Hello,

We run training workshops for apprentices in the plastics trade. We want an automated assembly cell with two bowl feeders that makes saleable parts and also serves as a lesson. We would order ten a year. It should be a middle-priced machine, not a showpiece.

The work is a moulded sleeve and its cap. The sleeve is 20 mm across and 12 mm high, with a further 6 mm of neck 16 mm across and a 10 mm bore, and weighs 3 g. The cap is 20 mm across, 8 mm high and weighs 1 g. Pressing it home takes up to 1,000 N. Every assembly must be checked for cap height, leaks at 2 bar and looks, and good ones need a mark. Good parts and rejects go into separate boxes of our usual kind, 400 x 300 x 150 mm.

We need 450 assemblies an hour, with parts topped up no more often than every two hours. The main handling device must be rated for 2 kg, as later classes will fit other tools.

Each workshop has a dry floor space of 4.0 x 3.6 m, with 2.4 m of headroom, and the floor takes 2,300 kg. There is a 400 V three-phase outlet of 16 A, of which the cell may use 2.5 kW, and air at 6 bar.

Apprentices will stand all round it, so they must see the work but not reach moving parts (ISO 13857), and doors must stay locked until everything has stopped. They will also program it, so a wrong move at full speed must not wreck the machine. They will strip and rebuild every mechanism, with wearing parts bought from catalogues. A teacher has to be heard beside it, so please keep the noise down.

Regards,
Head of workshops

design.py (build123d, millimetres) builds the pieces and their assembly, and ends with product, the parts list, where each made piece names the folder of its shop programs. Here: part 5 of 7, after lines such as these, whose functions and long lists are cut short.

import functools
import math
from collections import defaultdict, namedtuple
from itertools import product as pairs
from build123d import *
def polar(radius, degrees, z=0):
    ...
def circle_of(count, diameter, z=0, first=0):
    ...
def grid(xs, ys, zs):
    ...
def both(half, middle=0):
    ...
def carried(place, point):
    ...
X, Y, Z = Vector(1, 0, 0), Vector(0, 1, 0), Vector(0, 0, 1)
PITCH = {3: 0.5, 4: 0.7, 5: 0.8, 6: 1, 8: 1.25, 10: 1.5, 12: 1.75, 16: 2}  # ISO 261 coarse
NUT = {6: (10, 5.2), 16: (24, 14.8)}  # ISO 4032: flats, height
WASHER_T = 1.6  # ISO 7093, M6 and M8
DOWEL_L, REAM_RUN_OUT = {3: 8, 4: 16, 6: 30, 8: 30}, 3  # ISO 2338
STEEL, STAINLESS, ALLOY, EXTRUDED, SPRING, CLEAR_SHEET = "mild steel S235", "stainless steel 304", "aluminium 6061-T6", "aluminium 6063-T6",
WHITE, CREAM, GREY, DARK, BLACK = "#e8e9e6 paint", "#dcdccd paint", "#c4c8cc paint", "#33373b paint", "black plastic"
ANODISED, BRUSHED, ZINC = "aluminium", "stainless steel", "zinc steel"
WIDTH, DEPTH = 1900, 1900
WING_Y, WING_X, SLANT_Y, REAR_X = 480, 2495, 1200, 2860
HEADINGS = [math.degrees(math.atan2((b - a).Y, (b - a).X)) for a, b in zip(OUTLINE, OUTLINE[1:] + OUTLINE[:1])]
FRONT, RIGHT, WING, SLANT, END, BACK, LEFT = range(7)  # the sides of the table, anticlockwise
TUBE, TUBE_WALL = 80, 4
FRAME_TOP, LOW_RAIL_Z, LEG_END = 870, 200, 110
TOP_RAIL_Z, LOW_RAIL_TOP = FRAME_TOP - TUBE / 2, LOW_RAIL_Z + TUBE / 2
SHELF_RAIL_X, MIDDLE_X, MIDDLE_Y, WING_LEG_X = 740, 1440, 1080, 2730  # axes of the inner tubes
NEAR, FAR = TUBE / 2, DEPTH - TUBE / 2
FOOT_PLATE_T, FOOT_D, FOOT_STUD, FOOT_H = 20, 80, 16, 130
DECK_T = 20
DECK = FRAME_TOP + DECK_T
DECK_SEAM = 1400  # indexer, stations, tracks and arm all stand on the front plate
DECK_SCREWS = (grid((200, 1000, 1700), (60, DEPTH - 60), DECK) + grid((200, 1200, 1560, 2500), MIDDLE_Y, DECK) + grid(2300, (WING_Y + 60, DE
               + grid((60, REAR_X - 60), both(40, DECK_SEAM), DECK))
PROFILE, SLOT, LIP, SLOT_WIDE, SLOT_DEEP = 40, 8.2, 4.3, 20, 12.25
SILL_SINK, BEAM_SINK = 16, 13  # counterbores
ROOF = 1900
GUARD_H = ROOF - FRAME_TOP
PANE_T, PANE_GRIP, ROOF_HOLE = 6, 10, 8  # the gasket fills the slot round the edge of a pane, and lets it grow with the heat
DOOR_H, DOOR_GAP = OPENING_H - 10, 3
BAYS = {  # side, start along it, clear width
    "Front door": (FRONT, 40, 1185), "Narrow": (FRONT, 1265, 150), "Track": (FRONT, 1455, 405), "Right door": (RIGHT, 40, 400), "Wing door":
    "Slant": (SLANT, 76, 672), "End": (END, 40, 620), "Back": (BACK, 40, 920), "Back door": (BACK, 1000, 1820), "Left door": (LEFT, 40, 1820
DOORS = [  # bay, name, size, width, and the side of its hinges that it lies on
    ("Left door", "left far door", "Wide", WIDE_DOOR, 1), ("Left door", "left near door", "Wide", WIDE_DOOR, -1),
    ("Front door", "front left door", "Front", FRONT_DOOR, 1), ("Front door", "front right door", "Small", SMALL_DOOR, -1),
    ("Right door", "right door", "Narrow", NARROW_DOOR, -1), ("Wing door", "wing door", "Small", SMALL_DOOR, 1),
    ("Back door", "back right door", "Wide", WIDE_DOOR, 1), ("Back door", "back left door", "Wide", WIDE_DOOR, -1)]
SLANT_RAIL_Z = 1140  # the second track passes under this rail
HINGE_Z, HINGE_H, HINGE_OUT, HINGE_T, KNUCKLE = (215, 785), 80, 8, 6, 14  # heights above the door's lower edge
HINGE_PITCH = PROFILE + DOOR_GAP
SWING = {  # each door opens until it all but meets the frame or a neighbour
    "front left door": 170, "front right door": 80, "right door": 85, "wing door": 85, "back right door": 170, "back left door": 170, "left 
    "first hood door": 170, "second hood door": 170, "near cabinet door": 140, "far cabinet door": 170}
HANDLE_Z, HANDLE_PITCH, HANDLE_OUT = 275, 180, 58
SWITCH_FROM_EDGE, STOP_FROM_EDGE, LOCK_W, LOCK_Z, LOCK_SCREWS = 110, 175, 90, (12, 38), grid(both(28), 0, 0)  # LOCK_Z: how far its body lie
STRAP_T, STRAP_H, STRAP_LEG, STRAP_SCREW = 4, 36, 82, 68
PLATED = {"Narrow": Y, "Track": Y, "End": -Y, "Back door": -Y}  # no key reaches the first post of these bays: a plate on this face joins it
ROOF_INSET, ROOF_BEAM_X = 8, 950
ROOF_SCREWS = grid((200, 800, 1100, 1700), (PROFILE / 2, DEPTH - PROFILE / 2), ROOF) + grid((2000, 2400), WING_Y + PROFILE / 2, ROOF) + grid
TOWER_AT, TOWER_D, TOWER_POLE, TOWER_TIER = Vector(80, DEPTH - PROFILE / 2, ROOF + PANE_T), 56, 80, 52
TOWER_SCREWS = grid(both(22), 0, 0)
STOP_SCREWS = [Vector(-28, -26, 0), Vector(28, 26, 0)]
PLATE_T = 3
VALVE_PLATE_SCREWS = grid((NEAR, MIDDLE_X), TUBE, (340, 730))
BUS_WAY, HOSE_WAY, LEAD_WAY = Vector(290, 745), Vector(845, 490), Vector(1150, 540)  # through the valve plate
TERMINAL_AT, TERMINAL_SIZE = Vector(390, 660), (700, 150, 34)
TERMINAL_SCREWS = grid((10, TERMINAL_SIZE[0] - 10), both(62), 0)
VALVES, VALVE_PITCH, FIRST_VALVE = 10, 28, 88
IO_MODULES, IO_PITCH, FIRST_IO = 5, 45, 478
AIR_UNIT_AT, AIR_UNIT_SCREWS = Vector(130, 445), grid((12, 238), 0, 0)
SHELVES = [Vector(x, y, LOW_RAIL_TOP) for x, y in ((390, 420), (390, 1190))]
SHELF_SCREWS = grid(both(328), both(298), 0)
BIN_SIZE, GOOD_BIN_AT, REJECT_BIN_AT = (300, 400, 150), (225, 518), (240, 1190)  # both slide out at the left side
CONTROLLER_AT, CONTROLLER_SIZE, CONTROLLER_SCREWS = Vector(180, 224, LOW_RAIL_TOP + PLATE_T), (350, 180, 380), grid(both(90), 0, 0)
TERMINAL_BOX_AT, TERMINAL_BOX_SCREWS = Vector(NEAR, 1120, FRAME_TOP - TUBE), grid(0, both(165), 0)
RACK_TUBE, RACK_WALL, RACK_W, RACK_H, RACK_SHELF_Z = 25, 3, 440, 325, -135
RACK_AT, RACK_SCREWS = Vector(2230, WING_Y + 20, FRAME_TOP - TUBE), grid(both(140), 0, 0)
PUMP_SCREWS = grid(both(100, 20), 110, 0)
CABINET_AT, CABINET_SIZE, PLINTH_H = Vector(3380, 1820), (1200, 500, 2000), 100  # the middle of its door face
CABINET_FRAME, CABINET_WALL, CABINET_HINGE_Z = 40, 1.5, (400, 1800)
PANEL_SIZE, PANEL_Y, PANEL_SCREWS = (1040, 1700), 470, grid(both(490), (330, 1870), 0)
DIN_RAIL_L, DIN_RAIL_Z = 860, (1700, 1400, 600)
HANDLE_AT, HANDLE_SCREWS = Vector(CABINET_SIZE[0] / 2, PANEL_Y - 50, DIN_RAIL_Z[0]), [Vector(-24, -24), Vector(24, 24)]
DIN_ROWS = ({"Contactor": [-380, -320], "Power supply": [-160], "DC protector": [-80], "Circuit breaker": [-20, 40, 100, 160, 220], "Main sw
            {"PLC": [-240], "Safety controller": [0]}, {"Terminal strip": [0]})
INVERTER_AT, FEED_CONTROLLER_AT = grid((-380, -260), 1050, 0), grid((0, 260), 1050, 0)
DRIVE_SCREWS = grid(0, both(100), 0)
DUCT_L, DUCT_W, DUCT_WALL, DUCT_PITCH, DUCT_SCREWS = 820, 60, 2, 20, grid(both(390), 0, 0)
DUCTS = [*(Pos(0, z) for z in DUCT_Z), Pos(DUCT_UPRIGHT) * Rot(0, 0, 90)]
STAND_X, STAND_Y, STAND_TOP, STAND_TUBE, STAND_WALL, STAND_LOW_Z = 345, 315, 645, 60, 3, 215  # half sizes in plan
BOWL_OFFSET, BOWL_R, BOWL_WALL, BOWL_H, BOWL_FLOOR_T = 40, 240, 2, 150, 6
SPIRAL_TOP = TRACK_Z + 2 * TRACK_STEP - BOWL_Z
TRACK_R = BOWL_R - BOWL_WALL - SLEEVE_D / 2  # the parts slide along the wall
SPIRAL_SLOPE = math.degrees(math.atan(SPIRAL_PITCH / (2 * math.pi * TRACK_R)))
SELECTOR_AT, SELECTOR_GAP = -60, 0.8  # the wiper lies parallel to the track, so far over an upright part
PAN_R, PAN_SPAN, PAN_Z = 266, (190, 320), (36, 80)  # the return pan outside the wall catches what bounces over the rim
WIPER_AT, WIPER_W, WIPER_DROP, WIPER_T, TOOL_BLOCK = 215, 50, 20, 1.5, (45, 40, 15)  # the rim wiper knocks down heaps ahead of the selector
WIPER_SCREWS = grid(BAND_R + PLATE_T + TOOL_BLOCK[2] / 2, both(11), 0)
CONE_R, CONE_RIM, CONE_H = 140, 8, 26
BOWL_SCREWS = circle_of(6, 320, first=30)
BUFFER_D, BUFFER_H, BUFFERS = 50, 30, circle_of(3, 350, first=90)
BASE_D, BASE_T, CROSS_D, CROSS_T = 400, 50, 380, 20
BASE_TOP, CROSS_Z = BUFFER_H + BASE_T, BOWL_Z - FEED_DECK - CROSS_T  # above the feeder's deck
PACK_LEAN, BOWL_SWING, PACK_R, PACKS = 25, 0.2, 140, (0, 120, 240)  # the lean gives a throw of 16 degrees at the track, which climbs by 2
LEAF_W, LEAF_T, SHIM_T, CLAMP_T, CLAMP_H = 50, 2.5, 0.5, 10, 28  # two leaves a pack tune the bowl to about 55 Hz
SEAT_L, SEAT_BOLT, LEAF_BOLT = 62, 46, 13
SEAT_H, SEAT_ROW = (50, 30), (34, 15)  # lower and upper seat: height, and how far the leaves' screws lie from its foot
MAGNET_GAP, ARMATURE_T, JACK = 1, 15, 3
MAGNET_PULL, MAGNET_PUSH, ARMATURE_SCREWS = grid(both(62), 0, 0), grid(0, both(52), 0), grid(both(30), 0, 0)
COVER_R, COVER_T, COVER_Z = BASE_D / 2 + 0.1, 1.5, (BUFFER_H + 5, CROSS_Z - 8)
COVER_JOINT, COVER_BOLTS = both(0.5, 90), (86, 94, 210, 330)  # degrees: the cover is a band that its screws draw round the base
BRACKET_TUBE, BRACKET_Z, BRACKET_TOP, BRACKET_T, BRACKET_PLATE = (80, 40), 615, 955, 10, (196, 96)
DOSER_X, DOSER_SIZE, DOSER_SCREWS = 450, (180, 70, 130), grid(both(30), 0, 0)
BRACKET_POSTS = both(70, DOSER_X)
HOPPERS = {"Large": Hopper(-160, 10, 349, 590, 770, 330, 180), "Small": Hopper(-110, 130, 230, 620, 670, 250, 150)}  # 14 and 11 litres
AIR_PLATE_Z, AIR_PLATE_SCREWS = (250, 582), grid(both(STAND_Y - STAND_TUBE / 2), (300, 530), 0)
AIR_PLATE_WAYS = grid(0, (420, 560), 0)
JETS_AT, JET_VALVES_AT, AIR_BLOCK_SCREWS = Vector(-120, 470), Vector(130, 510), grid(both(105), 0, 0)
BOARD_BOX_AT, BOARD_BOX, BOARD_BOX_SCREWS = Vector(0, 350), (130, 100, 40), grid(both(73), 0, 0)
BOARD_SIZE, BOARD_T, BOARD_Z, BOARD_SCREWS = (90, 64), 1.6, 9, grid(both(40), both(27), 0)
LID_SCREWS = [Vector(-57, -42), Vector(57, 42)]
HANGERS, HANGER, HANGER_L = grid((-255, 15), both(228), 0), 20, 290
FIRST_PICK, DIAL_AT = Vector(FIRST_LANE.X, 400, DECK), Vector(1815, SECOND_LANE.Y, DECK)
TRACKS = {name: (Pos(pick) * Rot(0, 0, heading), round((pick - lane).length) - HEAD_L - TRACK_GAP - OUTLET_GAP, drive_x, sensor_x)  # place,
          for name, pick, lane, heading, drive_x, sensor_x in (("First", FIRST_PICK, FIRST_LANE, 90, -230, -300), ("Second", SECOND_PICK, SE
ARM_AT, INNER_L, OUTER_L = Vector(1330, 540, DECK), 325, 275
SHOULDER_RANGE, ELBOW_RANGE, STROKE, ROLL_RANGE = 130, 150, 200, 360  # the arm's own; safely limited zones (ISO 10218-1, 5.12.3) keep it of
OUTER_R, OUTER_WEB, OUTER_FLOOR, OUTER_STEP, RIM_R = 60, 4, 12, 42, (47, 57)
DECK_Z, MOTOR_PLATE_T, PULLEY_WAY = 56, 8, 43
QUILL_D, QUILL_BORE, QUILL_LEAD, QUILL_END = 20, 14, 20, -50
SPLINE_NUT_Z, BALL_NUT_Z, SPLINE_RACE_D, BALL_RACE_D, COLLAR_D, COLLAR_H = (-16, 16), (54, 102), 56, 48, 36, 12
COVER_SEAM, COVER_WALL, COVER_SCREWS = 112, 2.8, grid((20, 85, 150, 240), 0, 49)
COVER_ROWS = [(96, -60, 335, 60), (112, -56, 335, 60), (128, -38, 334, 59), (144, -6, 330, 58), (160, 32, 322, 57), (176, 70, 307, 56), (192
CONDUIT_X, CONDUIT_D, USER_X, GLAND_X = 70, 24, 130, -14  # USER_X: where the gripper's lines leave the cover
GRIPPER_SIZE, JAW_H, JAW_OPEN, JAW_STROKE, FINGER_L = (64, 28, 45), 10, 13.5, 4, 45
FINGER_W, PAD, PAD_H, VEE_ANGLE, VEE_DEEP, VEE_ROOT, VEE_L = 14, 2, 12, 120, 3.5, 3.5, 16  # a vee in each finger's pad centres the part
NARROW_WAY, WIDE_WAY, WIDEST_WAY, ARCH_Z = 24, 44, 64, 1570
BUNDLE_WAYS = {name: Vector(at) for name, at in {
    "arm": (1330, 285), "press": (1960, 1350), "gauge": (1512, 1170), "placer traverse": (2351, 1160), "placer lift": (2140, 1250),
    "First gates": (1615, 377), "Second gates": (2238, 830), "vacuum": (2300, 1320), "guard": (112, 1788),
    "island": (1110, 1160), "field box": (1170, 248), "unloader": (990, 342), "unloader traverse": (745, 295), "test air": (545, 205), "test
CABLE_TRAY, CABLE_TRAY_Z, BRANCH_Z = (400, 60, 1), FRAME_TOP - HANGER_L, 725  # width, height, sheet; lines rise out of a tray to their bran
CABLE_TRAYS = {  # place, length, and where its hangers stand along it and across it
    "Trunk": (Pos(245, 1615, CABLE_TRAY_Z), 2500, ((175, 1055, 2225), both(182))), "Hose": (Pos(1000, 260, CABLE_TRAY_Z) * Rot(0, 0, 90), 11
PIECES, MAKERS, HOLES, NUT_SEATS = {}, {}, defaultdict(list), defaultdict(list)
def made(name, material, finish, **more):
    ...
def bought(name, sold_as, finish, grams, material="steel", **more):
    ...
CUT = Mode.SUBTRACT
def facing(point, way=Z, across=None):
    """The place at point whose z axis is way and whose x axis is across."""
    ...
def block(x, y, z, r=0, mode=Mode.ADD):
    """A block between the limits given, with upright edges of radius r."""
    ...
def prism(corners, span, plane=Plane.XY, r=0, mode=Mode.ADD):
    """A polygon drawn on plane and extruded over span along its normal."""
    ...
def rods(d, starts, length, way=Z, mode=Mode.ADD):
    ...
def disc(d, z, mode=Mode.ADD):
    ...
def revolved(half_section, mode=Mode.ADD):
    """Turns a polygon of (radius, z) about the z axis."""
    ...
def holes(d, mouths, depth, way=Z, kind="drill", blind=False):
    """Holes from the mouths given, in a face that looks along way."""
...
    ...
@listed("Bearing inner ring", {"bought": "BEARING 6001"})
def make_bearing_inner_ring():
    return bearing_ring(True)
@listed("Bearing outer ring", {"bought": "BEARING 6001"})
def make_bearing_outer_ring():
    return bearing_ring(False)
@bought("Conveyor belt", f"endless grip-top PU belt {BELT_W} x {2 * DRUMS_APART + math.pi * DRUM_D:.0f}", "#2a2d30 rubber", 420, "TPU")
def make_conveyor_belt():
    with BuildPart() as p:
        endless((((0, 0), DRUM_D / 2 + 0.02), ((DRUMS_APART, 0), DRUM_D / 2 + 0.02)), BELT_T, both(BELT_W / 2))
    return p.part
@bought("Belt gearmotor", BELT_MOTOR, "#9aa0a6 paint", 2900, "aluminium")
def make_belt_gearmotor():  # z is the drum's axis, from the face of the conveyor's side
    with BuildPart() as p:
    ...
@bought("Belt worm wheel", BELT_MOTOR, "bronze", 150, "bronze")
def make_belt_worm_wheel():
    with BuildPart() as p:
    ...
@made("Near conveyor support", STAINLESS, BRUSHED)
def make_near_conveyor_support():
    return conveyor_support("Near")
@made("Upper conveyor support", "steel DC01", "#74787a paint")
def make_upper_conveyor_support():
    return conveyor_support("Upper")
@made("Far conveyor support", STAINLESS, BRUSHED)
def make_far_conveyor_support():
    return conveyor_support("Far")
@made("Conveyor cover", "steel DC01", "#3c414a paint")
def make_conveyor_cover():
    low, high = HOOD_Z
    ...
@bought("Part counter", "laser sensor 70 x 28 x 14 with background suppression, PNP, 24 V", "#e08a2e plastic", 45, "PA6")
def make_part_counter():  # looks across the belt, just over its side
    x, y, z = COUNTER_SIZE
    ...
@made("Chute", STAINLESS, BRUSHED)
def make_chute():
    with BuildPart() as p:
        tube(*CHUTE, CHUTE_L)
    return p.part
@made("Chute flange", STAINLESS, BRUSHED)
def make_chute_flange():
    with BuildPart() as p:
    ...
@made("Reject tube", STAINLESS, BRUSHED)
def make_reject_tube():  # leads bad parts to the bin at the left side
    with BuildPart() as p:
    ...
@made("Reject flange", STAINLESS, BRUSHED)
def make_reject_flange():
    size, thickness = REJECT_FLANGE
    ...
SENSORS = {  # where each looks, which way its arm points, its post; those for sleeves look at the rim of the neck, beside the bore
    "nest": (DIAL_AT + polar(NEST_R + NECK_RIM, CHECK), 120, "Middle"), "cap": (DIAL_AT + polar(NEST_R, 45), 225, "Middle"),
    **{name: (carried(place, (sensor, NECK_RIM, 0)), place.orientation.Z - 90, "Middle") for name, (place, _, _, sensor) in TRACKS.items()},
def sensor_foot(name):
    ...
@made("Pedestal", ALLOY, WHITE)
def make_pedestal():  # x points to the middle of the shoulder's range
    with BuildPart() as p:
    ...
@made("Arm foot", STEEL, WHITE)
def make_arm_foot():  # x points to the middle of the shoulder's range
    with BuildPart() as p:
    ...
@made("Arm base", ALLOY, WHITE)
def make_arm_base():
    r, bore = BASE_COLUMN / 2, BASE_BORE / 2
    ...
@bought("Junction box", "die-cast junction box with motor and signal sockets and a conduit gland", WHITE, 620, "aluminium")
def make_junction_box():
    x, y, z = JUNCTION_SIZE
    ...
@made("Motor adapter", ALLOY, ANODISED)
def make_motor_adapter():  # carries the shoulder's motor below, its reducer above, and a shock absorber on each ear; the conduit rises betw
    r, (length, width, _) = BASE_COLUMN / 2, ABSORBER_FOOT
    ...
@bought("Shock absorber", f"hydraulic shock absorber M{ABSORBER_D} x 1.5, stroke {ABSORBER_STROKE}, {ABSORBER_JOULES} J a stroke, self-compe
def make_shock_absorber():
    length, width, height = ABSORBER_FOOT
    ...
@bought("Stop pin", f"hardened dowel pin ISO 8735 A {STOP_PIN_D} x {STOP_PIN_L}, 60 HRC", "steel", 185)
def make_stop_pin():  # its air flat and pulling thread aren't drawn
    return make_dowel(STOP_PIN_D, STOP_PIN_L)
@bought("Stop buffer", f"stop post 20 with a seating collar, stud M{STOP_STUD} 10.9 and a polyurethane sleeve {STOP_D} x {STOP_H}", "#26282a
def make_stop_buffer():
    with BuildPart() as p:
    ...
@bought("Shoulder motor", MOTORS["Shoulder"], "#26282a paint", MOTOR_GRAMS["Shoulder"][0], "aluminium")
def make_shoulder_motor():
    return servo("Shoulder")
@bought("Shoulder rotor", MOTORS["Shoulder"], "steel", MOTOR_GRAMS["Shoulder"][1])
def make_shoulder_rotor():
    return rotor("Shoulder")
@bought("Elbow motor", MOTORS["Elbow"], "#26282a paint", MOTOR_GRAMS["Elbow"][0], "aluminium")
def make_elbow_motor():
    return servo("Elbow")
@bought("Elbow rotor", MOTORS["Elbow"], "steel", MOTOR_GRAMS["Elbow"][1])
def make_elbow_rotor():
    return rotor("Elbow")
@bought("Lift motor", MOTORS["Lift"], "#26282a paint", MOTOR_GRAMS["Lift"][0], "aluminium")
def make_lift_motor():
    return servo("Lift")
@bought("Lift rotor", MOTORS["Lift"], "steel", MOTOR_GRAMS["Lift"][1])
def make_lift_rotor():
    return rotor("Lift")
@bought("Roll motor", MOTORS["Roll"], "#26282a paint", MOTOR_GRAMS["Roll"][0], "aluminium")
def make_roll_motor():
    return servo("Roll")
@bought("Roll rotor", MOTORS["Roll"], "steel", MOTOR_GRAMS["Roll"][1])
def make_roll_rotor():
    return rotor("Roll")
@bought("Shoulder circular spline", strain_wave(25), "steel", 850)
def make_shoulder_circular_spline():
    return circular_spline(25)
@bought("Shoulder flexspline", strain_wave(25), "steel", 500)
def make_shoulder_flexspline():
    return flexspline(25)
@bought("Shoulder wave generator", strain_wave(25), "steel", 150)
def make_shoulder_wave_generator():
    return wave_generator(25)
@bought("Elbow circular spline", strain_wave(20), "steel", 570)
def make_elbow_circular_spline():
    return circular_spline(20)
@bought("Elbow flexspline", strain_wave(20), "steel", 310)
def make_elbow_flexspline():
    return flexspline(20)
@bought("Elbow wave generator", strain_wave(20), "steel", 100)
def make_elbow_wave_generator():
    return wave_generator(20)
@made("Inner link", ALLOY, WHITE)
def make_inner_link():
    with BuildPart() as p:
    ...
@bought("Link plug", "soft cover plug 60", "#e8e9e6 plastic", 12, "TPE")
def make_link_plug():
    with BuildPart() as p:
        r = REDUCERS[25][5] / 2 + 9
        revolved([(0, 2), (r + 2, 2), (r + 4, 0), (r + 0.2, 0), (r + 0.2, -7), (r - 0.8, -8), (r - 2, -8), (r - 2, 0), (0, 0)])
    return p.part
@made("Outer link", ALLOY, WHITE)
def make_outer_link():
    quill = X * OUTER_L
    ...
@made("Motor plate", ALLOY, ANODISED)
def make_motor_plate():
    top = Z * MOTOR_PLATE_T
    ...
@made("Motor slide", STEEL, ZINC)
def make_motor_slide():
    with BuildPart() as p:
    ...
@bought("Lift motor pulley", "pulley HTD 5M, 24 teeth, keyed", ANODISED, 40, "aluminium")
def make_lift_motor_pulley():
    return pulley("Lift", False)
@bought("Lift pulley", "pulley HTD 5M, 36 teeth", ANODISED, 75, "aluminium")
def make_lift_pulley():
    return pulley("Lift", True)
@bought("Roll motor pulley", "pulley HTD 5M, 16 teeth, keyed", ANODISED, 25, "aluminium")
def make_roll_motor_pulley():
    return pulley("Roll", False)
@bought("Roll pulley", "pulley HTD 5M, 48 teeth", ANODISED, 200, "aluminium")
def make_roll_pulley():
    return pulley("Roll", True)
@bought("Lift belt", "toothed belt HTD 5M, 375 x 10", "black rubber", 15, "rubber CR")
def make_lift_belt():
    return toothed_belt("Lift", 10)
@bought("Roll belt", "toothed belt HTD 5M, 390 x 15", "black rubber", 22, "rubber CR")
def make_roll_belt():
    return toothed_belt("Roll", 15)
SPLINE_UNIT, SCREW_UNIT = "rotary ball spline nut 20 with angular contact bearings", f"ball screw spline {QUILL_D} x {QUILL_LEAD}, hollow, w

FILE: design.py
def nut_race(outside, rotor_d, z, flange_z, circle, way, first):
    with BuildPart() as p:
        disc(outside, z)
        disc(outside + 16, flange_z)
        disc(rotor_d + 0.1, z, CUT)
        disc(rotor_d + 4.1, both(4.05, sum(z) / 2), CUT)
        screw_holes(4, circle_of(4, circle, flange_z[way.Z > 0], first), 6, way)
    return p.part


def nut_rotor(d, z, middle):
    disc(d, z)
    disc(d + 4, both(4, middle))
    disc(QUILL_D + 0.06, z, CUT)


@bought("Spline nut race", SPLINE_UNIT, "steel", 260)
def make_spline_nut_race():
    return nut_race(SPLINE_RACE_D, 44, (SPLINE_NUT_Z[0] + 1, OUTER_FLOOR), (-6, 0), 64, -Z, 45)


@bought("Spline nut", SPLINE_UNIT, "steel", 240)
def make_spline_nut():
    with BuildPart() as p:
        nut_rotor(44, SPLINE_NUT_Z, (SPLINE_NUT_Z[0] + 1 + OUTER_FLOOR) / 2)
        rods(3, circle_of(2, QUILL_D + 0.6, SPLINE_NUT_Z[0]), SPLINE_NUT_Z[1] - SPLINE_NUT_Z[0])  # its rows of balls
        taps(4, circle_of(4, 32, SPLINE_NUT_Z[1], 45), 8, blind=True)
    return p.part


@bought("Ball nut race", SCREW_UNIT, "steel", 220)
def make_ball_nut_race():
    return nut_race(BALL_RACE_D, 40, (DECK_Z + 2, BALL_NUT_Z[1] - 2), both(3, DECK_Z + MOTOR_PLATE_T + 3), 56, Z, 0)


@bought("Ball nut", SCREW_UNIT, "steel", 260)
def make_ball_nut():
    with BuildPart() as p:
        nut_rotor(40, BALL_NUT_Z, (DECK_Z + BALL_NUT_Z[1]) / 2)
        taps(4, circle_of(4, 32, BALL_NUT_Z[0], 45), 8, -Z, True)
    return p.part


QUILL_TOP = BALL_NUT_Z[1] + STROKE + COLLAR_H + 3


@bought("Quill", SCREW_UNIT, "steel", 450)
def make_quill():  # the helix of the screw isn't drawn
    with BuildPart() as p:
        disc(QUILL_D, (QUILL_END, QUILL_TOP))
        chamfer(p.edges().filter_by(GeomType.CIRCLE), 0.8)
        disc(QUILL_BORE, (QUILL_END, QUILL_TOP), CUT)
        rods(3.06, circle_of(2, QUILL_D + 0.6, QUILL_END), QUILL_TOP - QUILL_END, mode=CUT)
    return p.part


@bought("Stop collar", "clamp collar 20 with buffer", "blackened steel", 55)
def make_stop_collar():
    with BuildPart() as p:
        shell(QUILL_D / 2 - 0.01, (COLLAR_D - QUILL_D) / 2, (0, COLLAR_H))
        block(both(0.8), (0, COLLAR_D), (0, COLLAR_H), mode=CUT)
    return p.part


@functools.cache
def cover_body(wall):
    """The hood of the outer link, or the room in it."""
    with BuildPart() as p:
        for z, start, end, half in COVER_ROWS:
            with BuildSketch(Plane.XY.offset(z - wall)):
                with Locations(((start + end) / 2, 0)):
                    SlotOverall(end - start - 2 * wall, 2 * (half - wall))
        loft()
        extrude(p.faces().sort_by(Axis.Z)[0], amount=COVER_ROWS[0][0] - OUTER_STEP)
    return p.part


def arm_cover(x):
    with BuildPart() as p:
        add(cover_body(0))
        rods(38, [(CONDUIT_X, 0, 150)], 52)
        add(cover_body(COVER_WALL), mode=CUT)
        block(x, both(OUTER_R + 5), (0, 300), mode=Mode.INTERSECT)
        rods(CONDUIT_D + 1, [(CONDUIT_X, 0, 100)], 120, mode=CUT)
        rods(COLLAR_D + 4, [(OUTER_L, 0, 100)], 150, mode=CUT)
        rods(16, [(USER_X, 0, 100)], 150, mode=CUT)
        for sign in (-1, 1):
            screw_holes(4, [q + Y * sign * OUTER_R for q in COVER_SCREWS if x[0] < q.X < x[1]], COVER_WALL, Y * sign)
    return p.part


@made("Elbow cover", "PA12", WHITE)
def make_elbow_cover():
    return arm_cover((-OUTER_R - 1, COVER_SEAM - 0.2))


@made("Quill cover", "PA12", WHITE)
def make_quill_cover():
    return arm_cover((COVER_SEAM + 0.2, OUTER_L + OUTER_R + 1))


# ======== Gripper: z = 0 is the end of the quill ========
GRIPPER, GRIPPER_SCREWS = "parallel gripper with air cylinder, bore 16, 4 mm a jaw, 6 bar, with position sensor", grid(both(22), 0, 0)


@bought("Tool clamp", "split clamping flange for a 20 mm quill", ANODISED, 70, "aluminium")
def make_tool_clamp():
    with BuildPart() as p:
        block(both(30), both(14), (0, 6), 5)
        disc(34, (0, 20))
        block(both(9), (0, 26), (7, 20))
        disc(QUILL_D - 0.02, (0, 20), CUT)
        block(both(0.8), (0, 26), (0, 20), mode=CUT)
        screw_holes(4, [q + Z * 6 for q in GRIPPER_SCREWS], 6)
        screw_holes(5, [(9, 20, 13.5)], 9, X)
        taps(5, [(-0.8, 20, 13.5)], 8.2, X)
    return p.part


@bought("Gripper", GRIPPER, ANODISED, 190, "aluminium")
def make_gripper():
    x, y, z = GRIPPER_SIZE
    with BuildPart() as p:
        block(both(x / 2), both(y / 2), (-z, 0), 3)
        block(both(x / 2), both(6.05), (-z, -z + 4), mode=CUT)
        block(both(x / 2), both(9.05), (-z + 3.95, -z + 9.05), mode=CUT)
        disc(12, (-14, 0), CUT)  # its air comes down the quill
        taps(4, GRIPPER_SCREWS, 9, blind=True)
    return p.part


@bought("Gripper jaw", GRIPPER, "steel", 22)
def make_gripper_jaw():
    z = -GRIPPER_SIZE[2]
    with BuildPart() as p:
        block((JAW_OPEN - 6, 31), both(6), (z - JAW_H, z + 4))
        block((JAW_OPEN - 6, 31), both(9), (z + 4, z + 9))
        taps(4, [(JAW_OPEN + 12, 0, z - JAW_H)], 10, -Z, True)
        holes(3.05, [(JAW_OPEN + 4, 0, z - JAW_H)], 5, -Z, blind=True)
    return p.part


@made("Gripper finger", ALLOY, "#3a3d40 paint")
def make_gripper_finger():  # x is across the gap, y is up
    with BuildPart() as p:
        pad, half = PAD_H - FINGER_L, VEE_DEEP * math.tan(math.radians(VEE_ANGLE / 2))
        prism([(0, 0), (0, pad + PAD), (-PAD, pad), (-PAD, -FINGER_L), (5, -FINGER_L), (6.5, -8), (17.5, -8), (17.5, 0)], both(FINGER_W / 2))
        fillet([p.edges().filter_by(Axis.Z).sort_by_distance(q)[0] for q in ((6.5, -8, 0), (0, pad + PAD, 0))], 2.2)
        with BuildSketch(Plane.XZ.offset(FINGER_L)) as vee:
            Polygon((-PAD, -half), (VEE_DEEP - PAD, 0), (-PAD, half), align=None)
            fillet(vee.vertices().sort_by(Axis.X)[-1], VEE_ROOT)
        extrude(amount=VEE_L, dir=Y, mode=CUT)
        screw_holes(4, [(12, -8, 0)], 8, -Y)
        dowel_holes(3, [(4, 0, 0)], way=Y)  # a dowel keeps it square to the jaw
    return p.part


# ======== Wiring ========
LEAD_WAYS = {"conveyor": Vector(560, 625), "shuttle": Vector(995, 1345), "cam": Vector(2130, 1010),
             **{name: sensor_foot(name) - polar(35, heading) for name, (_, heading, _) in SENSORS.items()},
             **{f"{name} magnet": carried(place, (middle - 10, 75, 0)) for name, (place, _, middle, _) in TRACKS.items()}}
PUMP_PORT = RACK_AT + (20, 200, RACK_TUBE - RACK_H + 70)
PLUG_AT, PLUG_D, PLUG_L = Vector(2420, 1345), 66, 155


def tray_hangers(name):
    return grid(*CABLE_TRAYS[name][2], 0)


def cable_tray(name):  # its perforation isn't drawn
    width, height, sheet = CABLE_TRAY
    half = (width - sheet) / 2
    with BuildPart() as p:
        folded([(-half, height), (-half, -sheet / 2), (half, -sheet / 2), (half, height)], sheet, (0, CABLE_TRAYS[name][1]))
        screw_holes(6, tray_hangers(name), sheet)
    return p.part


@bought("Trunk tray", "perforated cable tray 400 x 60 x 2500", ZINC, 8800)
def make_trunk_tray():
    return cable_tray("Trunk")


@bought("Hose tray", "perforated cable tray 400 x 60 x 1120", ZINC, 3900)
def make_hose_tray():
    return cable_tray("Hose")


@bought("Mains plug", "plug to IEC 60309, 400 V 16 A, five poles", "#c8201c plastic", 200, "PA6")
def make_mains_plug():
    with BuildPart() as p:
        revolved([(0, 0), (14, 0), (28, 50), (PLUG_D / 2, 60), (PLUG_D / 2, 120), (28, 120), (28, PLUG_L), (0, PLUG_L)])
    return p.part


# ======== Fitting: places, bodies, joins and order ========
PLACES, BODIES = defaultdict(list), defaultdict(list, frame=[])
ORDER, JOINS, JOINTS, STOPS, DRIVES, COUPLES, SPRINGS, CABLES = ([] for _ in range(8))
STANDARD = {"Cap screw": "ISO4762", "Button screw": "ISO7380", "Set screw": "ISO4026", "Nut": "ISO4032", "Dowel": "ISO2338"}


def rounded(vector, digits=3):
    return [round(v, digits) + 0.0 for v in Vector(vector)]

class Stage:
    """A sub-assembly: the frame that its places are given in, the body that it moves with and the steps that build it."""

    def __init__(self, at=Location(), body="frame", steps=ORDER):
        self.at, self.body, self.steps = at, body, steps

    def on(self, at=Location(), body=None):
        return Stage(self.at * at, body or self.body, self.steps)

    def aside(self, at=Location(), body=None):
        return Stage(self.at * at, body or self.body, [])

    def point(self, point):
        return rounded(carried(self.at, point))

    def way(self, way):
        return rounded(carried(self.at, way) - self.at.position, 6)

    def copy(self, name, place=Location(), body=None):
        PLACES[name].append(self.at * (place if isinstance(place, Location) else Pos(Vector(place))))
        copy = f"{name}-{len(PLACES[name])}"
        BODIES[body or self.body].append(copy)
        return copy

    def step(self, copies, way=Z, travel=100, **how):
        self.steps.append({"put": list(copies), **(how if "in_place" in how or "path" in how else {"from": self.way(way), "travel": travel, **how})})

    def put(self, name, place=Location(), way=Z, travel=100, body=None, **how):
        copy = self.copy(name, place, body)
        self.step([copy], way, travel, **how)
        return copy

    def put_all(self, name, places, way=Z, travel=100, body=None):
        copies = [self.copy(name, place, body) for place in places]
        self.step(copies, way, travel)
        return copies

    def put_unit(self, parts, place=Location(), way=Z, travel=100):
        """The parts of one bought unit, each with the body that carries it."""
        copies = [self.copy(name, place, body) for name, body in parts.items()]
        self.step(copies, way, travel)
        return copies

    def bring(self, group, name, way=Z, travel=100, **how):
        name = f"{name} {sum('group' in s and s['group'].startswith(name) for s in GROUPS) + 1}"
        GROUPS.append({"group": name, "steps": group.steps})
        self.steps.append(GROUPS[-1])
        self.step(["@" + name], way, travel, **how)

    def standard(self, kind, size, places, way=Z, travel=20, body=None):
        PIECES.setdefault(f"{kind} {size}", {"bought": f"{STANDARD[kind]} {size}"})
        return self.put_all(f"{kind} {size}", [facing(p, way) for p in places], way, travel, body)

    def screws(self, size, length, heads, way=Z, sunk=0, kind="Cap screw", body=None, travel=0):
        """heads: where the screws enter the work; their heads lie deeper by sunk."""
        return self.standard(kind, f"M{size}x{length}", [Vector(p) - Vector(way) * sunk for p in heads], way, travel or length + sunk + 2, body)

    def buttons(self, size, length, heads, way=Z, sunk=0, body=None):
        return self.screws(size, length, heads, way, sunk, "Button screw", body)

    def dowels(self, d, points, host, way=Z, travel=0):
        """Pressed into host, half on each side of the face in which the points lie."""
        length = DOWEL_L[d]
        join("press", host, *self.standard("Dowel", f"{d}x{length}", [Vector(q) - way * length / 2 for q in points], way, travel or length + 10))

    def rivet_nuts(self, *copies):
        """Sets one in each hole that these copies have for it, after welding and coating."""
        for copy in copies:
            name, k = copy.rsplit("-", 1)
            MAKERS[name]()
            piece = Stage(PLACES[name][int(k) - 1], self.body, self.steps)
            for size, mouths, way in NUT_SEATS[name]:
                join("crimp", copy, *piece.put_all(f"Rivet nut M{size}", [facing(q, way) for q in mouths], way, 20))

    def grommets(self, clear, mouths, plate):
        join("press", plate, *self.put_all(f"Grommet {clear}", mouths, travel=10))

    def joint(self, name, kind, moves, at=(0, 0, 0), axis=Z, **more):
        JOINTS.append({"name": name, "type": kind, "on": self.body, "moves": moves, "at": self.point(at), "axis": self.way(axis), **more})


GROUPS, MOUNTED = [], {}  # MOUNTED: the stages of the units that lines run to


def join(kind, copy, *others):
    JOINS.extend([copy, other, kind] for other in others)


def stop(joint, at, one, other):
    STOPS.append({"joint": joint, "at": at, "between": [one, other]})


def drive(joint, by, rated, peak, speed, **more):
    DRIVES.append({"joint": joint, "by": list(by), "rated": rated, "peak": peak, "speed": speed, **more})


def copies(name, shape):
    """Every copy of a piece in its place; the piece's threads go into its entry."""
    threads = [{"male": h["kind"] == "stud", "d": h["d"], "pitch": PITCH[h["d"]], "from": rounded(h["at"]), "to": rounded(h["at"] - h["way"] * h["depth"])}
               for h in HOLES[name] if h["kind"] in ("tap", "stud")]
    if threads:
        PIECES[name]["threads"] = threads
    return [place * shape for place in PLACES[name]]


def fit_feet(stage, plate, legs, z):
    """Welds a plate under each leg; legs maps the copies to their places in plan."""
    for leg, (x, y) in legs.items():
        join("weld", stage.put(plate, (x, y, z), -Z), leg)
    return [(x, y, z - FOOT_PLATE_T) for x, y in legs.values()]


def level(stage, seats):
    for x, y, z in seats:
        foot = stage.aside(Pos(x, y))
        foot.put("Levelling foot")
        foot.standard("Nut", f"M{FOOT_STUD}", [(0, 0, z - NUT[FOOT_STUD][1])], travel=70)
        stage.bring(foot, "foot", -Z, 70)


def fit_frame(cell):
    """MAG welded, fillets of 3 mm."""
    names = ("Front", "Right", "Wing", "Slant", "End", "Back", "Left")
    rails = [cell.put(f"{name} top rail", ring(k)[0]) for k, name in enumerate(names)]
    for k in range(7):
        join("weld", rails[k], rails[k - 1])
    cross = cell.put("Cross rail", (TUBE, MIDDLE_Y, TOP_RAIL_Z))
    join("weld", cross, rails[LEFT], rails[SLANT])
    join("weld", cell.put("Front joist", along_y(MIDDLE_X, TUBE, TOP_RAIL_Z)), rails[FRONT], cross)
    join("weld", cell.put("Rear joist", along_y(MIDDLE_X, MIDDLE_Y + TUBE / 2, TOP_RAIL_Z)), rails[BACK], cross)
    legs = {}
    for name, x, y, above in (("Front leg", NEAR, NEAR, (rails[FRONT], rails[LEFT])), ("Front leg", MIDDLE_X, NEAR, (rails[FRONT],)), ("Leg", NEAR, FAR, (rails[BACK], rails[LEFT])),
                              ("Leg", MIDDLE_X, FAR, (rails[BACK],)), ("Leg", WING_LEG_X, MIDDLE_Y, (rails[SLANT],)), ("Leg", WING_LEG_X, FAR, (rails[BACK],))):
        leg = cell.put(name, upright(x, y, LEG_END), -Z)
        join("weld", leg, *above)
        legs[leg] = x, y
    near, middle, far, far_middle, wing, far_wing = legs
    strut = cell.put("Strut", upright(DIAL_AT.X, MIDDLE_Y, LOW_RAIL_TOP), -Z)
    join("weld", strut, cross)
    inner = cell.put("Right low rail", along_y(MIDDLE_X, TUBE, LOW_RAIL_Z), -Z, 150)
    join("weld", inner, middle, far_middle)
    low = []
    for name, place, ends in (
            ("Front low rail", (TUBE, NEAR, LOW_RAIL_Z), (near, middle)), ("Front low rail", (TUBE, FAR, LOW_RAIL_Z), (far, far_middle)),
            ("Left low rail", along_y(NEAR, TUBE, LOW_RAIL_Z), (near, far)), ("Rear joist", along_y(WING_LEG_X, MIDDLE_Y + TUBE / 2, LOW_RAIL_Z), (wing, far_wing)),
            ("Wing low rail", (MIDDLE_X + TUBE / 2, MIDDLE_Y, LOW_RAIL_Z), (inner, wing)), ("Wing low rail", (MIDDLE_X + TUBE / 2, FAR, LOW_RAIL_Z), (far_middle, far_wing))):
        low.append(cell.put(name, place, -Z, 150))
        join("weld", low[-1], *ends)
    join("weld", strut, low[4])
    join("weld", shelf_rail := cell.put("Shelf rail", along_y(SHELF_RAIL_X, TUBE, LOW_RAIL_Z), -Z, 150), *low[:2])
    level(cell, fit_feet(cell, "Leg plate", legs, LEG_END))
    cell.rivet_nuts(*rails, cross, near, middle, low[2], shelf_rail)


def fit_deck(cell):
    for name, front in (("Front deck", True), ("Rear deck", False)):
        plate = cell.put(name, (0, 0, DECK))
        for d, ways in ((WIDE_WAY, BUNDLE_WAYS), (NARROW_WAY, LEAD_WAYS)):
            if mouths := [(q.X, q.Y, DECK) for q in ways.values() if (q.Y < DECK_SEAM) == front]:
                cell.grommets(d, mouths, plate)
    cell.buttons(8, 35, DECK_SCREWS)


def pin_to_deck(stage, d, points, travel=0):
    """The unit is aligned and bolted; then its holes are reamed with the deck's, and the dowels are driven in from below."""
    stage.dowels(d, points, "Front deck-1", -Z, travel)


def fit_trays_and_bins(cell):
    for name, (place, _, _) in CABLE_TRAYS.items():
        tray, hangers = cell.on(place), tray_hangers(name)
        tray.put_all("Shelf hanger", [upright(*q) for q in hangers], -Z, 120)
        tray.buttons(6, 30, [q + Z * (HANGER_L + DECK_T) for q in hangers])
        tray.put(f"{name} tray", way=-Z, travel=70)
        tray.buttons(6, 12, [q - Z * CABLE_TRAY[2] for q in hangers], -Z)
    for k, (x, y) in enumerate((GOOD_BIN_AT, REJECT_BIN_AT), 1):
        join("rests", cell.put("Dark bin", (x, y, LOW_RAIL_TOP + PLATE_T), -X, 400), f"Shelf-{k}")


def fit_hammer_nuts(stage, mouths, way, along, body=None):
    """Each goes in through the slot, which runs along, and locks with a quarter turn."""
    for mouth in mouths:
        stage.put("Hammer nut", facing(mouth, way, along), way, 12, body, turn={"at": stage.point(mouth), "axis": stage.way(way), "angle": 90})


def fit_rail(stage, name, place, length, way=Z, travel=100, plated=False):
    """The screws go into the rail's ends, their heads slide along the slots of the posts, and a key tightens them through the key holes. A plated rail has none in its first end."""
    bar = stage.aside(place)
    copy = bar.put(name)
    if not plated:
        bar.buttons(8, 20, [(-LIP, 0, 0)], -X)
    bar.buttons(8, 20, [(length + LIP, 0, 0)], X)
    stage.bring(bar, "rail", way, travel)
    return copy


def fit_joining_plate(rail_start, way):
    """One screw goes into the post, and two into the rail."""
    plate = rail_start.on(facing((X + way) * PROFILE / 2, way, X))
    fit_hammer_nuts(plate, [X * -PROFILE], Z, Y)
    fit_hammer_nuts(plate, grid((0, PROFILE), 0, 0), Z, X)
    plate.put("Joining plate", travel=20)
    plate.buttons(6, 12, grid((-PROFILE, 0, PROFILE), 0, STRAP_T))


def fit_corner_strap(cell, name, k):
    corner = cell.on(Pos(*inset_outline(PROFILE)[k], ROOF - PROFILE / 2) * Rot(0, 0, HEADINGS[k - 1]))
    for place in strap_screws(k):
        fit_hammer_nuts(corner.on(place), [Vector()], Z, X)
    corner.put(name, travel=50)
    for place in strap_screws(k):
        corner.on(place).buttons(6, 12, [Z * STRAP_T])


def glaze(stage, light, corner, travel):
    sheet = stage.aside(facing(Vector(corner) + Y * SLOT / 2, -Y, X))
    sheet.put(f"{light} pane")
    sheet.put(f"{light} gasket", travel=20)
    stage.bring(sheet, "pane", Z, travel)


def fit_hinges(stage, body, pins, hand):
    """hand is 1 where the door lies on the +x side of its pin."""
    for pin in pins:
        stage.put_unit({"Hinge frame leaf": "frame", "Hinge door leaf": body}, Pos(pin) * Rot(0, 90 - 90 * hand, 0))


def fit_door(bay, name, size, width, hinge_x, hand):
    start, middle, bottom = min(hinge_x, hinge_x + hand * width), PROFILE / 2, (GUARD_H - DOOR_H) / 2
    door = bay.aside(Pos(start, middle, bottom), name)
    door.put_all("Door stile", [upright(x, 0, 0) for x in (middle, width - middle)])
    fit_rail(door, f"{size} door rail", Pos(PROFILE, 0, middle), width - 2 * PROFILE, -Z, 50)
    glaze(door, f"{size} door", (PROFILE, 0, PROFILE), DOOR_H)
    top = fit_rail(door, f"{size} door rail", Pos(PROFILE, 0, DOOR_H - middle), width - 2 * PROFILE, Z, 50)
    hung, free = (middle, width - middle)[::hand]
    fit_hammer_nuts(door, grid(hung, -middle, HINGE_Z) + grid(free, -middle, both(HANDLE_PITCH / 2, HANDLE_Z)), -Y, Z)
    door.put("Bow handle", facing((free, -middle, HANDLE_Z), -Y, Z), -Y, 20)
    door.screws(6, 14, grid(free, -middle - HINGE_T, both(HANDLE_PITCH / 2, HANDLE_Z)), -Y)
    tag = Vector(free - hand * SWITCH_FROM_EDGE, middle, DOOR_H - middle)
    fit_hammer_nuts(door, [tag + q for q in LOCK_SCREWS], Y, X)
    door.put("Switch actuator", facing(tag, Y, -X), Y, 20)
    door.buttons(6, 14, [tag + q + Y * HINGE_T for q in LOCK_SCREWS], Y)
    bay.bring(door, "door", -Y)

    pin_x, heights = hinge_x - hand * DOOR_GAP / 2, [bottom + z for z in HINGE_Z]
    fit_hammer_nuts(bay, grid(pin_x - hand * HINGE_PITCH / 2, 0, heights), -Y, Z)
    fit_hinges(bay, name, grid(pin_x, -HINGE_OUT, heights), hand)
    bay.buttons(6, 14, grid(pin_x - hand * HINGE_PITCH / 2, -HINGE_T, heights), -Y)
    bay.buttons(6, 14, grid(pin_x + hand * HINGE_PITCH / 2, -HINGE_T, heights), -Y, body=name)
    seat = Vector(start + free - hand * SWITCH_FROM_EDGE, PROFILE, GUARD_H - middle)
    rest = seat - X * hand * (STOP_FROM_EDGE - SWITCH_FROM_EDGE)
    fit_hammer_nuts(bay, [rest, *(seat + q for q in LOCK_SCREWS)], Y, X)
    buffer = bay.put("Door stop", facing(rest, Y, -X), Y, 20)
    bay.screws(6, 20, [rest + Y * 16], Y, 4)
    bay.put("Door switch", facing(seat, Y, -X), Y, 40)
    bay.screws(6, 14, [seat + q + Y * LOCK_Z[1] for q in LOCK_SCREWS], Y, LOCK_Z[1] - HINGE_T)
    bay.joint(name, "hinge", name, (pin_x, -HINGE_OUT, heights[0]), -Z * hand, range=[0, SWING[name]])
    stop(name, 0, top, buffer)
    MOUNTED[name] = bay.on(Pos(seat))


def fit_guard(cell):
    middle, standing = PROFILE / 2, {}
    for name in sorted(BAYS, key=lambda name: name != "Slant"):  # the slant wall comes first, as its neighbours cover its key holes
        bay, width = cell.on(bay_place(name)), BAYS[name][2]
        for x in (-middle, width + middle):
            if (where := tuple(round(v) for v in bay.point((x, middle, 0)))) not in standing:
                standing[where] = bay.put("Slant post" if name == "Slant" else "Guard post", upright(x, middle, 0))
        fit_rail(bay, "Long sill" if width == DEPTH - 2 * PROFILE else f"{name} sill", Pos(0, middle, middle), width, Z, GUARD_H, name in PLATED)
        bay.buttons(6, 35, [q + Z * PROFILE for q in sill_screws(name)], sunk=SILL_SINK)
        if name == "Slant":
            glaze(bay, "Low slant", (0, middle, PROFILE), GUARD_H)
            fit_rail(bay, "Slant head", Pos(0, middle, SLANT_RAIL_Z - FRAME_TOP), width, Z, GUARD_H)
        if name in LIGHTS and not name.endswith("door"):
            glaze(bay, name, (0, middle, GUARD_H - PROFILE - LIGHTS[name][1]), GUARD_H)
        fit_rail(bay, "Long beam" if name == "Left door" else f"{name} head", Pos(0, middle, GUARD_H - middle), width, Z, 50, name in PLATED)
    beam = along_y(WIDTH - middle, WING_Y, ROOF - middle)
    fit_rail(cell, "Wing beam", beam, DEPTH - PROFILE - WING_Y, Z, 50, True)
    fit_joining_plate(cell.on(beam), Y)
    for name, way in PLATED.items():
        fit_joining_plate(cell.on(bay_place(name) * Pos(0, middle, GUARD_H - middle)), way)
    fit_joining_plate(cell.on(bay_place("End") * Pos(0, middle, middle)), PLATED["End"])  # the other posts are held at their feet by the sill before them
    fit_corner_strap(cell, "Wing strap", SLANT)
    fit_corner_strap(cell, "End strap", END)
    join("glue", cell.put("Corner guard", (WIDTH, 0, ROOF), X, 60), standing[WIDTH - middle, middle, FRAME_TOP])
    cell.put("Long beam", along_y(ROOF_BEAM_X, PROFILE, ROOF - middle))
    cell.screws(8, 45, [(ROOF_BEAM_X, BEAM_SINK, ROOF - middle)], -Y)
    cell.screws(8, 45, [(ROOF_BEAM_X, DEPTH - BEAM_SINK, ROOF - middle)], Y)

    for bay, name, size, width, hand in DOORS:
        fit_door(cell.on(bay_place(bay)), name, size, width, DOOR_GAP if hand > 0 else BAYS[bay][2] - DOOR_GAP, hand)


def fit_roof(cell):
    fit_hammer_nuts(cell, ROOF_SCREWS + [TOWER_AT + q - Z * PANE_T for q in TOWER_SCREWS], Z, X)
    cell.put("Left roof", (0, 0, ROOF))
    cell.put("Right roof", (0, 0, ROOF))
    cell.put("Wing roof", (0, 0, ROOF))
    cell.put_all("Washer M6", [q + Z * PANE_T for q in ROOF_SCREWS], travel=20)
    cell.buttons(6, 16, [q + Z * (PANE_T + WASHER_T) for q in ROOF_SCREWS])
    cell.put_unit(dict.fromkeys(("Tower foot", "Green lamp", "Amber lamp", "Red lamp", "Tower lid")), TOWER_AT)
    cell.buttons(6, 20, [TOWER_AT + q + Z * 6 for q in TOWER_SCREWS])
    for place in stop_button_places():
        box = cell.on(place)
        box.put_unit(dict.fromkeys(("Stop button housing", "Stop button")), travel=20)
        box.screws(4, 16, [q + Z * 5 for q in STOP_SCREWS])


VALVE_WALL = facing((0, TUBE, 0), -Y, X)


def fit_services(cell):
    wall = cell.aside(VALVE_WALL)
    wall.rivet_nuts(plate := wall.put("Valve plate"))
    wall.grommets(WIDE_WAY, [BUS_WAY, LEAD_WAY], plate)
    wall.grommets(WIDEST_WAY, [HOSE_WAY], plate)
    terminal, deep = wall.on(Pos(TERMINAL_AT)), TERMINAL_SIZE[2]
    parts = [terminal.copy("Valve manifold")]
    parts += [terminal.copy(name, (FIRST_VALVE + k * VALVE_PITCH, 0, deep)) for k in range(VALVES) for name in ("Solenoid valve", "Valve coil")]
    parts += [terminal.copy(name, (FIRST_IO + k * IO_PITCH, 0, deep)) for k in range(IO_MODULES) for name in ("IO module", "IO plug")]
    terminal.step(parts)
    terminal.screws(5, 16, [q + Z * 6 for q in TERMINAL_SCREWS])
    air = wall.on(Pos(AIR_UNIT_AT))
    join("press", air.put("Air service unit"), *(air.put(name, facing((x, 34, 33), Y), Y, 20) for name, x in (("Lockout cap", 50), ("Regulator cap", 112))))
    air.screws(5, 16, [q + Z * 6 for q in AIR_UNIT_SCREWS])
    cell.bring(wall, "valve plate", Y, 100)
    cell.buttons(6, 16, [q + Y * PLATE_T for q in VALVE_PLATE_SCREWS], Y)

    for at in SHELVES:
        cell.put("Shelf", at)
        cell.buttons(6, 16, [at + q + Z * PLATE_T for q in SHELF_SCREWS])
    cell.put("Arm controller", CONTROLLER_AT, travel=40)
    cell.buttons(5, 10, [CONTROLLER_AT + q - Z * PLATE_T for q in CONTROLLER_SCREWS], -Z)
    cell.put("Terminal box", TERMINAL_BOX_AT, -X, 150)
    cell.buttons(6, 16, [TERMINAL_BOX_AT + q - Z * 3 for q in TERMINAL_BOX_SCREWS], -Z)
    rack, half = cell.aside(Pos(RACK_AT)), RACK_TUBE / 2
    uprights = rack.put_all("Rack upright", [upright(x, 0, -RACK_H) for x in both(RACK_W / 2 - half)])
    for z in (-half, RACK_SHELF_Z, half - RACK_H):
        join("weld", rack.put("Rack bar", (RACK_TUBE - RACK_W / 2, 0, z), -Y), *uprights)
    cell.bring(rack, "rack", -Y)
    rack = cell.on(Pos(RACK_AT))
    rack.screws(6, 16, [q - Z * RACK_TUBE for q in RACK_SCREWS], -Z, RACK_TUBE - RACK_WALL)
    seat = RACK_SCREWS[0] + Z * (RACK_SHELF_Z + half)
    rack.put_unit(dict.fromkeys(("Display housing", "Display screen")), seat, -Y)
    rack.screws(6, 14, [seat - Z * RACK_TUBE], -Z, RACK_TUBE - RACK_WALL)
    tray = rack.on(Pos(0, 0, RACK_TUBE - RACK_H))
    sheet = tray.aside()
    sheet.rivet_nuts(sheet.put("Rack shelf"))
    tray.bring(sheet, "rack shelf", -Y, 250)
    tray.screws(6, 16, [q - Z * RACK_TUBE for q in RACK_SCREWS], -Z, RACK_TUBE - RACK_WALL)
    tray.put("Vacuum pump", Z * PLATE_T, Y, 210)
    tray.buttons(5, 10, PUMP_SCREWS, -Z)


CABINET_PLACE = Pos(CABINET_AT) * Rot(0, 0, 90)
PANEL_PLACE = facing((0, PANEL_Y - PLATE_T, 0), -Y, X)


def fit_cabinet(cell):
    cabinet = cell.aside(CABINET_PLACE)
    cabinet.rivet_nuts(shell := cabinet.put("Cabinet"))
    panel = cabinet.aside(PANEL_PLACE)
    panel.rivet_nuts(panel.put("Mounting panel"))
    for z, heads, row in zip(DIN_RAIL_Z, DIN_SCREWS, DIN_ROWS):
        top_hat = panel.put("DIN rail", (0, z, 0))
        panel.buttons(5, 10, [q + Z for q in heads])
        for name, xs in row.items():
            for x in xs:
                join("snap", panel.put(name, (x, z, 0), travel=20), top_hat)
    for name, places in (("Inverter", INVERTER_AT), ("Feed controller", FEED_CONTROLLER_AT)):
        panel.put_all(name, places)
        panel.buttons(5, 16, [at + q + Z * 4 for at in places for q in DRIVE_SCREWS])
    panel.put_all("Wiring duct", DUCTS)
    panel.buttons(5, 12, [carried(at, q + Z * DUCT_WALL) for at in DUCTS for q in DUCT_SCREWS])
    cabinet.bring(panel, "panel", -Y, 500)
    cabinet.put_all("Washer M8", [facing((q.X, PANEL_Y - PLATE_T, q.Y), -Y) for q in PANEL_SCREWS], -Y, 20)
    cabinet.screws(8, 20, [(q.X, PANEL_Y - PLATE_T - WASHER_T, q.Y) for q in PANEL_SCREWS], -Y)
    handle = cabinet.on(facing(HANDLE_AT, X))
    handle.put("Switch handle", travel=200)
    handle.screws(5, 20, [q + Z * 16 for q in HANDLE_SCREWS], sunk=6)
    for name, hand in (("near cabinet door", 1), ("far cabinet door", -1)):
        pin_x = -hand * (CABINET_SIZE[0] / 2 - CABINET_FRAME - DOOR_GAP / 2)
        door = cabinet.put("Cabinet door", Pos(pin_x + hand * DOOR_GAP / 2, 0, PLINTH_H + CABINET_SIZE[2] / 2) * Rot(0, 90 - 90 * hand, 0), -Y, body=name)
        fit_hinges(cabinet, name, grid(pin_x, -HINGE_OUT, CABINET_HINGE_Z), hand)
        cabinet.buttons(6, 14, grid(pin_x - hand * HINGE_PITCH / 2, -HINGE_T, CABINET_HINGE_Z), -Y)
        cabinet.buttons(6, 14, grid(pin_x + hand * HINGE_PITCH / 2, -HINGE_T, CABINET_HINGE_Z), -Y, body=name)
        cabinet.joint(name, "hinge", name, (pin_x, -HINGE_OUT, CABINET_HINGE_Z[0]), -Z * hand, range=[0, SWING[name]])
        stop(name, 0, door, shell)
    cell.bring(cabinet, "cabinet", X, 200)


def hopper_place(kind, hand):
    return Pos(0, HOPPERS[kind].y) * Rot(0, 0, 90 - 90 * hand)


def fit_stand(feeder, hand, kind):
    """MAG welded, fillets of 2.5 mm."""
    x, y, half = STAND_X - STAND_TUBE / 2, STAND_Y - STAND_TUBE / 2, STAND_TUBE / 2
    legs = {}
    for q in grid(both(x), both(y), LEG_END):
        legs[feeder.put("Stand plate leg" if q.X * hand > 0 else "Stand leg", facing(q, X * -hand, Z))] = q.X, q.Y
    at, bars = {where: leg for leg, where in legs.items()}, []
    for level_name, z, way in (("low", STAND_LOW_Z, -Z), ("top", STAND_TOP - half, Z)):
        for k, (a, b) in enumerate((((-x, -y), (x, -y)), ((x, -y), (x, y)), ((x, y), (-x, y)), ((-x, y), (-x, -y)))):
            bars.append(feeder.put(f"Stand {('long', 'short')[k % 2]} {level_name} rail", Pos(*a, z) * Rot(0, 0, 90 * k) * Pos(half, 0), way, 160))
            join("weld", bars[-1], at[a], at[b])
    outer = bars[6 - hand]  # the top rail on the hopper's side
    out = feeder.on(hopper_place(kind, hand))
    arm = out.put("Bracket arm", (STAND_X, 0, BRACKET_Z), X)
    posts = out.put_all("Bracket tube", [upright(px, 0, BRACKET_Z + BRACKET_TUBE[1] / 2) for px in BRACKET_POSTS])
    join("weld", arm, outer, *posts)
    join("weld", out.put("Bracket plate", (DOSER_X, 0, BRACKET_TOP)), *posts)
    level(feeder, fit_feet(feeder, "Stand foot plate", legs, LEG_END))
    feeder.rivet_nuts(*legs, *bars)


def air_plate_place(hand):
    return facing((hand * (STAND_X - STAND_TUBE), 0, 0), X * hand, Y * hand)


def fit_air_plate(feeder, hand):
    wall = feeder.aside(air_plate_place(hand))
    wall.rivet_nuts(plate := wall.put("Air plate"))
    wall.grommets(NARROW_WAY, AIR_PLATE_WAYS, plate)
    for name, at in (("Jet regulators", JETS_AT), ("Jet valves", JET_VALVES_AT)):
        wall.put(name, at)
        wall.screws(5, 16, [at + q + Z * 6 for q in AIR_BLOCK_SCREWS])
    box = wall.on(Pos(BOARD_BOX_AT - Z * PLATE_T) * Rot(0, 180, 0))
    box.put("Board box")
    box.buttons(5, 12, [q + Z * 3 for q in BOARD_BOX_SCREWS])
    box.put("Feeder board", Z * BOARD_Z)
    box.screws(3, 6, [q + Z * (BOARD_Z + BOARD_T) for q in BOARD_SCREWS])
    box.put("Board box lid", Z * BOARD_BOX[2])
    box.buttons(4, 10, [q + Z * (BOARD_BOX[2] + 3) for q in LID_SCREWS])
    feeder.bring(wall, "air plate", X * -hand, 100)
    for leg in (AIR_PLATE_SCREWS[:2], AIR_PLATE_SCREWS[2:]):
        feeder.on(air_plate_place(hand)).buttons(6, 16, [q - Z * PLATE_T for q in leg], -Z)


def fit_bowl_drive(stage, name):
    """Builds the drive on its buffers; only the leaves join the base to the cross plate."""
    stage.put("Drive base")
    stage.put_all("Bowl buffer", BUFFERS, -Z, 30)
    for angle in PACKS:
        stage.put("Lower spring seat", seat_place(angle, False))
    stage.screws(8, 65, [q + Z * SEAT_H[0] for q in seat_bolts(False)])
    magnet, armature = stage.copy("Bowl magnet", Z * (BASE_TOP + JACK)), stage.copy("Bowl armature", Z * CROSS_Z, name)
    stage.step([magnet, armature])  # with a feeler gauge between them
    stage.standard("Set screw", "M8x20", [q + Z * (BASE_TOP + 20) for q in MAGNET_PUSH], travel=25)
    stage.screws(8, 30, [q + Z * (BASE_TOP + JACK + 12) for q in MAGNET_PULL])
    top = stage.aside(body=name)
    top.put("Cross plate")
    for angle in PACKS:
        top.put("Upper spring seat", seat_place(angle, True), -Z)
    top.screws(8, 45, [q - Z * SEAT_H[1] for q in seat_bolts(True)], -Z)
    stage.bring(top, "cross plate")
    stage.screws(8, 25, [q + Z * (CROSS_Z + CROSS_T) for q in ARMATURE_SCREWS], sunk=9, body=name)
    leaves = []
    for angle in PACKS:
        pack = stage.on(pack_place(angle) * Rot(0, -90 - PACK_LEAN, 0))
        ends = {-LEAF_HOLES: None, LEAF_HOLES: name}
        for k in range(3):  # a shim under each leaf keeps its working length free
            for x, body in ends.items():
                pack.put("Leaf shim" if k < 2 else "Leaf clamp", (x, 0, k * (LEAF_T + SHIM_T)), travel=7, body=body)
            if k < 2:
                leaves.append(pack.put("Bowl leaf spring", Z * (SHIM_T + k * (LEAF_T + SHIM_T)), travel=10))
                SPRINGS.append({"copy": leaves[-1], "from": ["frame", pack.point((-LEAF_HOLES, 0, 0))], "to": [name, pack.point((LEAF_HOLES, 0, 0))]})
        for x, body in ends.items():
            pack.screws(8, 30, grid(x, both(LEAF_BOLT), 2 * (LEAF_T + SHIM_T) + CLAMP_T), body=body)
    join("glue", stage.put("Drive cover", travel=260), stage.put("Drive skirt"))
    for angle in COVER_BOLTS:
        stage.buttons(5, 10, [polar(COVER_R + COVER_T, angle, BUFFER_H + BASE_T / 2)], polar(1, angle))
    # There is no pin: the clamped leaves carry the bowl, and let it twist about its axis
    stage.joint(name, "hinge", name, Z * PACK_Z, range=list(both(BOWL_SWING)))
    drive(name, (magnet, armature), 26, 26, 60)


def fit_bowl(stage, part_h):
    """TIG welded."""
    bowl = stage.aside()
    floor, wall, spiral, band = bowl.put("Bowl floor"), bowl.put("Bowl wall"), bowl.put("Bowl spiral", travel=160), bowl.put("Rim band")
    outlet = bowl.put("Bowl outlet", along_y(TRACK_R, 0.2, SPIRAL_TOP))
    wiper = Rot(0, 0, SELECTOR_AT) * Pos(BOWL_R - BOWL_WALL - 1.2, 0, spiral_z(SELECTOR_AT) + part_h + SELECTOR_GAP) * Rot(SPIRAL_SLOPE, 0, 0)
    join("weld", wall, floor, spiral, band, outlet, bowl.put("Selector", wiper, travel=40))
    join("weld", spiral, floor)
    for seat, place in zip((outlet, outlet, band), nozzle_places()):
        join("weld", seat, bowl.on(place).put("Jet nozzle", travel=20))
    pan, rim = bowl.put("Pan floor", Z * PAN_Z[0], -Z), bowl.put("Pan wall", way=-Z)
    join("weld", pan, wall, rim)
    for angle, sign in zip(PAN_SPAN, (-1, 1)):
        join("weld", bowl.put("Pan end", Rot(0, 0, angle) * facing(Y * sign * BOWL_WALL / 2, -Y, X), -Z), rim, wall)
    tool = bowl.on(Rot(0, 0, WIPER_AT) * Pos(0, 0, BOWL_H + 0.5))
    join("weld", tool.put("Tool block", upright(WIPER_SCREWS[0].X, 0, -TOOL_BLOCK[0]), X, 40), band)
    tool.put("Rim wiper", travel=40)
    tool.buttons(5, 10, [q + Z * WIPER_T for q in WIPER_SCREWS])
    stage.bring(bowl, "bowl")
    stage.buttons(6, 20, [q + Z * BOWL_FLOOR_T for q in BOWL_SCREWS])
    stage.put("Bowl cone", Z * BOWL_FLOOR_T, travel=160)
    stage.screws(8, 35, [Z * (BOWL_FLOOR_T + CONE_H)], sunk=9)
